Builders of battery chargers, DC supplies and small power cabinets need to show a load current on a panel meter that can carry only milliamperes. They need a DC shunt resistor: a fixed resistor in series with the load, whose small voltage drives the meter. It is fixed to an earthed metal panel inside an enclosure, in circuits up to 100 V DC protected by a fuse. Installers connect it with ordinary lugs and a screwdriver, then leave it alone for years. It normally carries about 30 A, with spells at full rating. A unit that fails is replaced whole.

We expect to make 100,000 a year. The maker is a general electromechanical manufacturer with machining, presswork, casting, plastics moulding, joining, coating and electrical test, and the usual suppliers of metals, plastics and fasteners.

| Need | Target or limit |
|---|---|
| Output | 75 mV at 50 A, within 0.5% |
| Overload | 60 A for 2 hours |
| Fault, from cold | 500 A for 0.5 s; a calibration check afterwards is acceptable |
| Terminal temperature | at most 50 K above the air at 60 A |
| Air | -40 to +60 °C |
| Live metal to panel or panel screws | at least 3 mm through air |
| Panel | two M5 pan-head screws, 100 mm apart |
| Load cables | 10 mm², M5 ring lugs 10 mm wide and 1.5 mm thick; tightened to 2 N m; 90 N pull along the shunt |
| Meter leads | M4 ring or fork lugs, tightened to 1.2 N m |
| Size, lugs fitted, without cables | at most 135 x 28 mm, 22 mm above the panel |
| Mass | at most 80 g |

---

**What the numbers demand**

75 mV at 50 A is 1.5 milliohm, and 0.5% of that is only 7.5 microhm. A poor lug contact can exceed this, so no screwed contact that carries load current may lie between the meter's two connections. The loss is 50² x 0.0015 = 3.75 W, or 5.4 W at 60 A. The main mechanical loads are the 2 N m on a load screw and the 90 N cable pull.

**Design decisions**

1. **A manganin element.** Copper changes by about 0.4% per kelvin, so two kelvin would use up the whole error. Manganin hardly changes, and its 0.44 ohm mm²/m gives a section thick enough to handle.

2. **One flat strip, 33 mm free, 10.4 wide and 1 thick.** Its resistance is 0.44 x 33 / 10.4 = 1.40 milliohm. A round rod of equal section would be 3.6 mm in diameter and have about half the cooling surface.
   - *Shorter:* half the span needs half the width, which leaves a quarter of the metal. The fault puts 500² x 0.0015 x 0.5 = 187.5 J into the element. At 0.41 J/(g K), the 2.9 g of free strip rises about 160 K on average; the short one would rise about 640 K, to a dull red heat.
   - *Longer:* at 40 mm, the ridges that hold the terminals would run into the recesses for the panel screws.

3. **Trim upwards only.** Neither coil thickness nor resistivity is good to 0.5%. With about 0.02 milliohm for joints and copper, the element starts near 1.42 milliohm, some 5% low. A slit 0.8 wide and nominally 3 deep in one edge brings it to 1.50. Each coil is slit to a width that suits its resistance, and each shunt is cut to its own reading.

4. **Flat copper terminal plates, 23 x 20 x 4.** Brass blocks 10 mm tall would give longer threads, but the pair would weigh 78 g before adding a base, and would stand 25.6 mm high with lugs on the same base. In the 4 mm plate, a lugged M5 screw has about 3.4 mm of full thread after chamfers. At 2 N m it pulls about 2 / (0.2 x 0.005) = 2000 N, or 2000 / (π x 5 x 3.4) = 37 MPa averaged over the thread cylinder. Half-hard copper carries that.

5. **Soft-soldered joints in a blind slot.** Silver brazing would anneal the copper under its short threads. The strip's round ends enter 3.8 mm at the middle and 2.1 at the edges. The two faces of each joint give about 68 mm², or 0.7 A/mm² at 50 A.

6. **Meter screws inboard, set diagonally.** The M5 screws are 67 apart and the M4 screws 45 apart, on opposite sides of the centreline. The load lugs' contacts and the copper next to them stay out of the reading. With the screws in line, the M4 hole would touch the bottom of the slot; the diagonal leaves 1.1 mm of copper.

7. **One plate shape for both ends.** The slot is at mid-thickness and the threads go right through, so a plate turned over serves the other end.

8. **A moulded phenolic base.** It insulates, and it does not soften beside the hot strip as a common thermoplastic might. Its top face lies 2.5 mm below the strip, so air can pass underneath.

9. **Plates fixed from below.** An M3 screw rises into each plate's own thread, so the base needs no inserts. The screw is live, and this sets the seat height: 2 mm of phenolic, 0.4 of washer, 2.4 of head and 4.2 of air make 9 mm. At 0.5 N m the screw pulls about 830 N. A curved spring washer follows shrinkage of the phenolic, and a locking patch keeps the screw from dropping towards the panel.

10. **Ridges to stop the plates turning.** With friction of 0.2 at a mean radius of 8 mm, the seat resists about 1.3 N m, short of 2. Ridges 1 mm high stand at both ends of each plate with 0.1 mm of play. Ignoring friction, 2 N m over about 19 mm puts 105 N on a ridge. On the short inner pieces, 1.5 x 4.5 at the root, that is 16 MPa in average shear. The 3.8 mm fixing holes are wide enough for the plate to meet its ridges first.

**Making 100,000 a year**

- **Base:** injection moulded, gated at one end. It has 2° of draft, 2 mm outer walls, a cored underside and no undercuts.
- **Plates:** cropped from 20 x 4 bar, drilled and tapped in a jig, slotted with an 18 mm disc cutter, tumbled and nickel plated. The slot takes the cutter's radius.
- **Strip:** cropped from slit coil with rounded ends. It is never plated, since nickel would carry part of the current and spoil its temperature behaviour.
- **Bought:** M5 x 8 and M4 x 8 terminal screws with captive flat and split washers; M3 x 6 fixing screws with locking patch; curved spring washers.

**Assembly, with calibration in the middle**

1. Flux the strip ends and push them into the plated plates, in a jig that sets the 33 mm span.
2. Solder with tin-silver, wash, and age at 140 °C for 24 hours.
3. Saw the slit against a four-wire reading, then paint strip and cut with heat-resistant black, which helps them radiate.
4. Lay the element between the ridges and drive the two fixing screws from below.
5. Fit the four terminal screws; test resistance and insulation.

**Check against the brief**

| Target | Verdict |
|---|---|
| 75 mV within 0.5% | Set by trimming inside 1.4925–1.5075 milliohm, closer by as much as the reading drifts; drift under load and over the air range to be tested |
| 60 A for 2 hours | To be tested; estimated strip rise 114 K |
| 500 A for 0.5 s | To be tested; mean rise about 160 K, about twice that at the slit |
| Terminals at most 50 K | To be tested; estimate 40 K at 60 A |
| -40 to +60 °C | To be tested, with the overload at the hot end |
| 100 V DC | Insulation to be tested |
| 3 mm to panel | Met: 4.2 mm under the fixing screws, the closest place |
| Panel screws | Met: 5.5 mm holes 100 apart, heads sunk in 11 mm counterbores |
| Load lugs, 2 N m, 90 N | Lugs fit and threads suffice by calculation; ridges and strip to be tested |
| Meter lugs, 1.2 N m | Lugs fit; torque to be tested |
| 135 x 28 x 22 mm | Met: 120 x 24 x 19.6, with the lugs laid lengthwise |
| 80 g | Met: about 60 g |
| Years untended, 30 A with spells at 50 A | Not shown; calibration and screw tightness to be checked after long load cycling |
| 100,000 a year | Processes suit it; not costed |

**Weak spots**

- Until a plate has taken up its play, the strip carries the torque that friction does not. The estimate is 40 MPa at the slit, or about 110 if the fixing screws' clamping is lost; both are to be tested. Neither counts the concentration at the slit's corners, which must be worked out before release, since yielding there would shift the calibration.
- The slit is the hottest section. After a fault at working temperature, calibration must be checked, and the installation's fuse must clear the fault.
- Continuous running is best kept to two thirds of rating; the usual 30 A is within that.
- Load lugs partly cover the panel screws, so the shunt goes on the panel before its cables.

design.py (build123d, millimetres) builds the pieces and their assembly, and ends with product, the parts list, where each made piece names the folder of its shop programs. Its other words: bodies: what moves as one, the first standing still; joins: how the copies of a body hold; joints: a tree, each at 0 in the pose drawn; stops: copies that meet at the end of a range; order: each copy with the way it comes from, and how far; show: about six seconds of the product at work; stands: false if it is held, hung or bolted down; mounted: what a wall, door or bench holds; comes_out: pulls right out; yearly: how many are made in a year; spec: the ratings, loads, sizes and flows of such a product; tools: tool points with their payload.

FILE: design.py
"""DC ammeter shunt, 50 A, 75 mV: a manganin strip soldered between two copper plates on a phenolic base."""
from math import radians, tan

from build123d import *


# Base
BASE_L, BASE_W, BASE_H, CORNER_R = 120, 24, 8, 4.5
DRAFT, EDGE_R = 2, 0.5
RELIEF_L, RELIEF_H, RELIEF_SLOPE = 69, 1, 60
SEAT_H, SEAT_R = 1, 0.3
RIDGE_L, RIDGE_W, RIDGE_H = 22, 1.5, 1  # ridges beside both ends of each plate, which stop it turning
RIDGE_PLAY, RIDGE_GAP = 0.1, 13  # play at each plate end; opening in the inner ridges for the solder joints
MOUNT_PITCH, MOUNT_D, CBORE_D, CBORE_DEPTH = 100, 5.5, 11, 4  # panel face: two M5 screws, holes to ISO 273 medium
WALL, WEB_W, RIB_PITCH, HOLLOW_R = 2, 8, 18, 1  # cored and ribbed underside
POCKET_D, POCKET_DEPTH, CORE_D = 6, 3, 5  # blind pockets for the terminal screws' tips, cored from below
WELL_D, FIX_GRIP = 7, 2  # wells that keep the live fixing screws off the panel
FIX_HOLE_D = 3.8  # wide enough that a plate meets its ridges before its screw meets the hole

# Strip: manganin of 0.44 ohm mm2/m, 1.42 milliohm as soldered and 1.50 once the slit is cut.
# Width and slit depth are nominal: each coil is slit to suit its resistance, and each shunt is trimmed to its reading
MILLIOHM, TOLERANCE = 1.5, 0.005
SPAN, STRIP_W, STRIP_T = 33, 10.4, 1
SLIT_W, SLIT_DEPTH = 0.8, 3

# Terminal plates: half-hard copper bar, which soft solder leaves hard enough for the short threads
PLATE_L, PLATE_W, PLATE_T, PLATE_R = 23, 20, 4, 0.3
TERMINAL_DX, TERMINAL_DY, CHAMFER = 5.5, 5, 0.3
SLOT_D, SLOT_DEPTH, SOLDER_GAP = 18, 4, 0.05  # sawn slot for the strip's round end
VENT_GAP = 0.2  # gap behind that end, so that flux and air leave on both sides of the strip

# Load terminals: ISO 261 M5, for ring lugs with a 5.3 hole
CURRENT_D, CURRENT_PITCH, CURRENT_HEAD_D, CURRENT_HEAD_H = 5, 0.8, 7.5, 2.8
CURRENT_BORE, CURRENT_WASHER_D, CURRENT_WASHER_T, CURRENT_WIRE = 4.55, 9, 1, 1.3  # captive washers, the flat one to ISO 10673 S
# Meter terminals: ISO 261 M4, for ring or fork lugs with a 4.3 hole
SENSE_D, SENSE_PITCH, SENSE_HEAD_D, SENSE_HEAD_H = 4, 0.7, 6.3, 2.4
SENSE_BORE, SENSE_WASHER_D, SENSE_WASHER_T, SENSE_WIRE = 3.6, 8, 0.8, 1.1  # captive washers, the flat one to ISO 10673 S
SCREW_TURN = -25
SCREW_L, NECK_PLAY = 8, 0.1  # the washers ride on a neck above the rolled thread
FIX_D, FIX_PITCH, FIX_L, FIX_HEAD_D, FIX_HEAD_H = 3, 0.5, 6, 5.6, 2.4  # ISO 7045, from below, tightened to 0.5 N m
FIX_WASHER_D, FIX_WASHER_T, FIX_WASHER_PLAY = 6, 0.4, 0.2  # curved spring washer, pressed flat

SLOPE = tan(radians(DRAFT))
SEAT_Z = BASE_H + SEAT_H
STRIP_Z = SEAT_Z + PLATE_T / 2
TOP_Z = SEAT_Z + PLATE_T
CURRENT_Z = TOP_Z + CURRENT_WASHER_T + CURRENT_WIRE
SENSE_Z = TOP_Z + SENSE_WASHER_T + SENSE_WIRE
CURRENT_NECK_L = CURRENT_WASHER_T + 2 * CURRENT_WIRE  # with a lug under the washers, the plate's whole thread carries
SENSE_NECK_L = SENSE_WASHER_T + 2 * SENSE_WIRE
FIX_Z = SEAT_Z - FIX_GRIP - FIX_WASHER_T
PLATE_X = (SPAN + PLATE_L) / 2
SLOT_W = STRIP_T + 2 * SOLDER_GAP
SLOT_X = -PLATE_L / 2 + SLOT_DEPTH - SLOT_D / 2
STRIP_L = SPAN + 2 * (SLOT_DEPTH - VENT_GAP)
STRIP_END_R = SLOT_D / 2 - VENT_GAP
ELEMENT_L = SPAN + 2 * PLATE_L
NEST_L = PLATE_L + 2 * RIDGE_PLAY

SIDES = (-1, 1)
MOUNTS = [(side * MOUNT_PITCH / 2, 0) for side in SIDES]
SEATS = [(side * PLATE_X, 0) for side in SIDES]
CURRENTS = [(side * (PLATE_X + TERMINAL_DX), -TERMINAL_DY) for side in SIDES]
SENSES = [(side * (PLATE_X - TERMINAL_DX), TERMINAL_DY) for side in SIDES]
PLATE_HOLES = [((TERMINAL_DX, -TERMINAL_DY), CURRENT_D, CURRENT_PITCH),
               ((-TERMINAL_DX, TERMINAL_DY), SENSE_D, SENSE_PITCH),
               ((0, 0), FIX_D, FIX_PITCH)]


def make_base():
    with BuildPart() as base:
        with BuildSketch():
            RectangleRounded(BASE_L, BASE_W, CORNER_R)
        extrude(amount=BASE_H, taper=DRAFT)
        fillet(base.edges().group_by(Axis.Z)[-1], EDGE_R)

        # Seats, flush with the sides
        foot = BASE_H - EDGE_R
        with BuildSketch(Plane.XY.offset(foot)), Locations(*SEATS):
            Rectangle(PLATE_L, BASE_W - 2 * foot * SLOPE)
        extrude(amount=SEAT_Z - foot, taper=DRAFT)
        fillet(base.edges().group_by(Axis.Z)[-1], SEAT_R)

        # Ridges: a block over each seat, cut down to the seat for the plate and to the top face under the strip
        with BuildSketch(Plane.XY.offset(BASE_H)):
            with Locations(*SEATS):
                RectangleRounded(NEST_L + 2 * RIDGE_W, RIDGE_L, EDGE_R)
            Rectangle(2 * PLATE_X, RIDGE_GAP, mode=Mode.SUBTRACT)
        extrude(amount=SEAT_H + RIDGE_H, taper=DRAFT)
        fillet(base.edges().group_by(Axis.Z)[-1], SEAT_R)
        with BuildSketch(Plane.XY.offset(SEAT_Z)), Locations(*SEATS):
            Rectangle(NEST_L, BASE_W)
        extrude(amount=RIDGE_H, taper=-DRAFT, mode=Mode.SUBTRACT)

        # Hollow underside: bosses round the holes, tied to the walls, and two cross ribs
        with BuildSketch() as hollow:
            Rectangle(BASE_L - 2 * WALL, BASE_W - 2 * WALL)
            with Locations(*MOUNTS):
                Circle(CBORE_D / 2 + WALL, mode=Mode.SUBTRACT)
            with GridLocations(BASE_L, 0, 2, 1):
                Rectangle(BASE_L - MOUNT_PITCH, WEB_W, mode=Mode.SUBTRACT)
            with Locations(*SEATS):
                Circle(WELL_D / 2 + WALL, mode=Mode.SUBTRACT)
            with Locations(*[(x, 2 * y) for x, y in CURRENTS + SENSES]):
                SlotCenterToCenter(2 * TERMINAL_DY, POCKET_D + 2 * WALL, rotation=90, mode=Mode.SUBTRACT)
            with GridLocations(RIB_PITCH, 0, 2, 1):
                Rectangle(WALL, BASE_W, mode=Mode.SUBTRACT)
            fillet(hollow.vertices(), HOLLOW_R)
        extrude(amount=BASE_H - WALL, taper=DRAFT, mode=Mode.SUBTRACT)
        fillet(base.edges().filter_by_position(Axis.Z, BASE_H - WALL, BASE_H - WALL), EDGE_R)

        # Counterbores and pockets from above; mounting holes, cores and wells from below
        floor = BASE_H - CBORE_DEPTH
        for z, places, d, depth in [(BASE_H, MOUNTS, CBORE_D, -CBORE_DEPTH),
                                    (SEAT_Z, CURRENTS + SENSES, POCKET_D, -POCKET_DEPTH),
                                    (0, MOUNTS, MOUNT_D + 2 * floor * SLOPE, floor),
                                    (0, CURRENTS + SENSES, CORE_D, SEAT_Z - POCKET_DEPTH - WALL),
                                    (0, SEATS, WELL_D, SEAT_Z - FIX_GRIP)]:
            with BuildSketch(Plane.XY.offset(z)), Locations(*places):
                Circle(d / 2)
            extrude(amount=depth, taper=DRAFT, mode=Mode.SUBTRACT)
        rims = base.edges().filter_by(GeomType.CIRCLE).filter_by_position(Axis.Z, BASE_H, BASE_H)
        fillet(rims.sort_by(SortBy.RADIUS)[-2:], SEAT_R)
        with Locations(*SEATS):
            Hole(FIX_HOLE_D / 2)

        # Relief between the feet
        with BuildSketch(Plane.XZ):
            Trapezoid(RELIEF_L, RELIEF_H, RELIEF_SLOPE, align=(Align.CENTER, Align.MIN))
        extrude(amount=BASE_W, both=True, mode=Mode.SUBTRACT)
    return base.part


def make_terminal_plate():
    """Both faces are alike: turned over, the right plate is the left one."""
    with BuildPart() as plate:
        Box(PLATE_L, PLATE_W, PLATE_T)
        fillet(plate.edges(), PLATE_R)
        for at, d, _ in PLATE_HOLES:
            with Locations(at):
                Hole(d / 2)
        chamfer(plate.edges().filter_by(lambda edge: edge.is_closed), CHAMFER)
        with Locations((SLOT_X, 0)):
            Cylinder(SLOT_D / 2, SLOT_W, mode=Mode.SUBTRACT)
    return plate.part


def make_resistance_strip():
    with BuildPart() as strip:
        with BuildSketch():
            SlotOverall(STRIP_L, 2 * STRIP_END_R)
            Rectangle(STRIP_L, STRIP_W, mode=Mode.INTERSECT)
            with Locations((0, -STRIP_W / 2)):
                Rectangle(SLIT_W, 2 * SLIT_DEPTH, mode=Mode.SUBTRACT)
        extrude(amount=STRIP_T / 2, both=True)
    return strip.part


def make_screw(d, length, head_d, head_h):
    """Cross-recessed pan head, with its origin under the head."""
    with BuildPart() as screw:
        Cylinder(head_d / 2, head_h, align=(Align.CENTER, Align.CENTER, Align.MIN))
        fillet(screw.edges().sort_by(Axis.Z)[-1], head_h / 2)
        Cylinder(d / 2, length, align=(Align.CENTER, Align.CENTER, Align.MAX))
        chamfer(screw.edges().sort_by(Axis.Z)[0], d / 10)
        for plane in (Plane.XZ, Plane.YZ):
            with BuildSketch(plane), Locations((0, head_h)):
                Trapezoid(0.75 * head_d, 0.8 * head_h, 50, rotation=180, align=(Align.CENTER, Align.MIN))
            extrude(amount=d / 9, both=True, mode=Mode.SUBTRACT)
        with Locations((0, 0, head_h)):
            Cone(d / 10, d / 3, 0.8 * head_h, align=(Align.CENTER, Align.CENTER, Align.MAX), mode=Mode.SUBTRACT)
    return screw.part


def make_terminal_screw(d, head_d, head_h, bore, neck_l):
    """Its thread is rolled after the washers are put on, which leaves them captive on a neck as long as their free height."""
    with BuildPart() as screw:
        add(make_screw(d, SCREW_L, head_d, head_h))
        with BuildSketch():
            Circle(d / 2)
            Circle((bore - NECK_PLAY) / 2, mode=Mode.SUBTRACT)
        extrude(amount=-neck_l, mode=Mode.SUBTRACT)
    return screw.part


def make_washer(bore, outer, thickness):
    with BuildPart() as washer:
        with BuildSketch():
            Circle(outer / 2)
            Circle(bore / 2, mode=Mode.SUBTRACT)
        extrude(amount=thickness)
    return washer.part


def make_spring_washer(bore, wire):
    """Split ring of square wire, pressed flat by its screw; free, it is twice as high."""
    with BuildPart() as washer:
        with BuildSketch():
            Circle(bore / 2 + wire)
            Circle(bore / 2, mode=Mode.SUBTRACT)
            Rectangle(wire / 2, bore, align=(Align.CENTER, Align.MAX), mode=Mode.SUBTRACT)
        extrude(amount=wire)
    return washer.part


if __name__ == "__main__":
    plate = make_terminal_plate()
    fixing_screw = make_screw(FIX_D, FIX_L, FIX_HEAD_D, FIX_HEAD_H)
    current_screw = make_terminal_screw(CURRENT_D, CURRENT_HEAD_D, CURRENT_HEAD_H, CURRENT_BORE, CURRENT_NECK_L)
    sense_screw = make_terminal_screw(SENSE_D, SENSE_HEAD_D, SENSE_HEAD_H, SENSE_BORE, SENSE_NECK_L)
    fixing_washer = make_washer(FIX_D + FIX_WASHER_PLAY, FIX_WASHER_D, FIX_WASHER_T)
    current_washer = make_washer(CURRENT_BORE, CURRENT_WASHER_D, CURRENT_WASHER_T)
    sense_washer = make_washer(SENSE_BORE, SENSE_WASHER_D, SENSE_WASHER_T)
    current_spring, sense_spring = make_spring_washer(CURRENT_BORE, CURRENT_WIRE), make_spring_washer(SENSE_BORE, SENSE_WIRE)
    assembly = Compound(children=[
        Location((0, 0, 0)) * make_base(),  # Base-1
        Location((-PLATE_X, 0, STRIP_Z), (0, 180, 0)) * plate,  # Terminal plate-1
        Location((PLATE_X, 0, STRIP_Z)) * plate,  # Terminal plate-2
        Location((0, 0, STRIP_Z)) * make_resistance_strip(),  # Resistance strip-1
        *[Location((*at, FIX_Z)) * fixing_washer for at in SEATS],  # Fixing spring washer
        *[Location((*at, FIX_Z), (180, 0, 0)) * fixing_screw for at in SEATS],  # Fixing screw
        *[Location((*at, TOP_Z)) * current_washer for at in CURRENTS],  # Current washer
        *[Location((*at, TOP_Z + CURRENT_WASHER_T), SCREW_TURN) * current_spring for at in CURRENTS],  # Current spring washer
        *[Location((*at, CURRENT_Z), SCREW_TURN) * current_screw for at in CURRENTS],  # Current screw
        *[Location((*at, TOP_Z)) * sense_washer for at in SENSES],  # Sense washer
        *[Location((*at, TOP_Z + SENSE_WASHER_T), SCREW_TURN) * sense_spring for at in SENSES],  # Sense spring washer
        *[Location((*at, SENSE_Z), SCREW_TURN) * sense_screw for at in SENSES],  # Sense screw
    ])

# Each terminal: kind, copy, place, thread, pitch, level under the head
TERMINALS = [(kind, n, at, d, pitch, z)
             for kind, places, d, pitch, z in [("Current", CURRENTS, CURRENT_D, CURRENT_PITCH, CURRENT_Z),
                                               ("Sense", SENSES, SENSE_D, SENSE_PITCH, SENSE_Z)]
             for n, at in enumerate(places, 1)]
STACK = ("washer", "spring washer", "screw")
UP, DOWN = [0, 0, 1], [0, 0, -1]
CURRENT_SET = "SEMS screw M5 x 8, small pan head 7.5, cross recess, with captive split and flat washers"
SENSE_SET = "SEMS screw M4 x 8, small pan head 6.3, cross recess, with captive split and flat washers"


def shank(d, pitch, neck_l):
    return [{"male": True, "d": d, "pitch": pitch, "from": [0, 0, -neck_l], "to": [0, 0, -SCREW_L]}]


def both(name):
    return [f"{name}-1", f"{name}-2"]


def turn_screws(kind, degrees):
    return {"move": {name: degrees for name in both(f"{kind} screw")}, "seconds": 1.5}


product = {
    "name": "DC ammeter shunt 50 A 75 mV",
    "yearly": 100000,
    "pieces": {
        "Base": {"folder": "base", "material": "bakelite", "finish": "#2e2e30 plastic"},
        "Terminal plate": {"folder": "terminal_plate", "material": "copper ETP", "finish": "nickel",  # half-hard; the grade names no temper
                           "threads": [{"male": False, "d": d, "pitch": pitch, "from": [*at, PLATE_T / 2], "to": [*at, -PLATE_T / 2]}
                                       for at, d, pitch in PLATE_HOLES]},
        "Resistance strip": {"folder": "resistance_strip", "material": "manganin copper alloy", "finish": "black paint"},  # heat-resistant
        "Fixing screw": {"bought": "ISO7045 M3x6 with thread-locking patch", "finish": "zinc steel"},
        "Fixing spring washer": {"bought": "curved spring washer DIN 137 A, 3.2 x 6 x 0.4, free height 0.8", "material": "spring steel", "finish": "zinc steel"},
        # Each terminal is one bought set of screw and washers; sets with the larger head of ISO 7045 also fit
        "Current screw": {"bought": CURRENT_SET, "material": "steel", "finish": "nickel", "threads": shank(CURRENT_D, CURRENT_PITCH, CURRENT_NECK_L)},
        "Current spring washer": {"bought": CURRENT_SET, "material": "spring steel", "finish": "nickel"},
        "Current washer": {"bought": CURRENT_SET, "material": "steel", "finish": "nickel"},
        "Sense screw": {"bought": SENSE_SET, "material": "steel", "finish": "nickel", "threads": shank(SENSE_D, SENSE_PITCH, SENSE_NECK_L)},
        "Sense spring washer": {"bought": SENSE_SET, "material": "spring steel", "finish": "nickel"},
        "Sense washer": {"bought": SENSE_SET, "material": "steel", "finish": "nickel"},
    },
    "bodies": {"shunt": ["Base-1"], **{f"{kind} terminal {n}": [f"{kind} {part}-{n}" for part in STACK] for kind, n, *_ in TERMINALS}},
    "joins": [["Resistance strip-1", plate, "solder"] for plate in both("Terminal plate")],  # tin-silver soft solder, after plating, in a jig that sets the span; no bead is drawn
    "joints": [{"name": f"{kind} screw-{n}", "type": "screw", "on": "shunt", "moves": f"{kind} terminal {n}",
                "at": [*at, TOP_Z], "axis": UP, "pitch": pitch, "comes_out": True,
                "range": [0, round((TOP_Z + SCREW_L - z) / pitch * 360)]}
               for kind, n, at, d, pitch, z in TERMINALS],
    "stops": [{"joint": f"{kind} screw-{n}", "at": 0, "between": [f"{kind} washer-{n}", f"Terminal plate-{n}"]}
              for kind, n, *_ in TERMINALS],
    "order": [
        {"group": "element", "steps": [{"put": ["Resistance strip-1"]},
                                       {"put": ["Terminal plate-1"], "from": [-1, 0, 0], "travel": 15},
                                       {"put": ["Terminal plate-2"], "from": [1, 0, 0], "travel": 15}]},
        {"put": ["Base-1"]},
        {"put": ["@element"], "from": UP, "travel": 20},
        {"put": both("Fixing spring washer"), "from": DOWN, "travel": 20},
        {"put": both("Fixing screw"), "from": DOWN, "travel": 20},
        *[{"put": [f"{kind} {part}-{n}" for part in STACK], "from": UP, "travel": 20} for kind, n, *_ in TERMINALS],
    ],
    "show": [turn_screws("Current", 1440), turn_screws("Current", 0), turn_screws("Sense", 1440), turn_screws("Sense", 0)],
    "stands": False,
    "mounted": ["Base-1"],
    "spec": {"size": [BASE_L, BASE_W, CURRENT_Z + CURRENT_HEAD_H], "grams": 60,
             "volts": 100, "amps": 50, "hz": 0, "ka": 0.5, "watts_lost": 3.75, "cooling": "AN", "ip": 0,
             "loads": [{"on": "Terminal plate-1", "newtons": 90, "way": [-1, 0, 0], "at": [*CURRENTS[0], TOP_Z]},  # pull on a 10 mm2 cable
                       {"joint": "Current screw-1", "newton_metres": 2}, {"joint": "Sense screw-1", "newton_metres": 1.2}],
             "mates": [["Base-1", f"holes {MOUNT_PITCH}"],
                       *[[f"Terminal plate-{n}", f"M{d}", [*at, TOP_Z], UP] for _, n, at, d, *_ in TERMINALS]],
             "swap": {"pull": UP, "grip": "Base-1", "release": "four terminal screws and two panel screws", "live": False, "tools": True}},
}
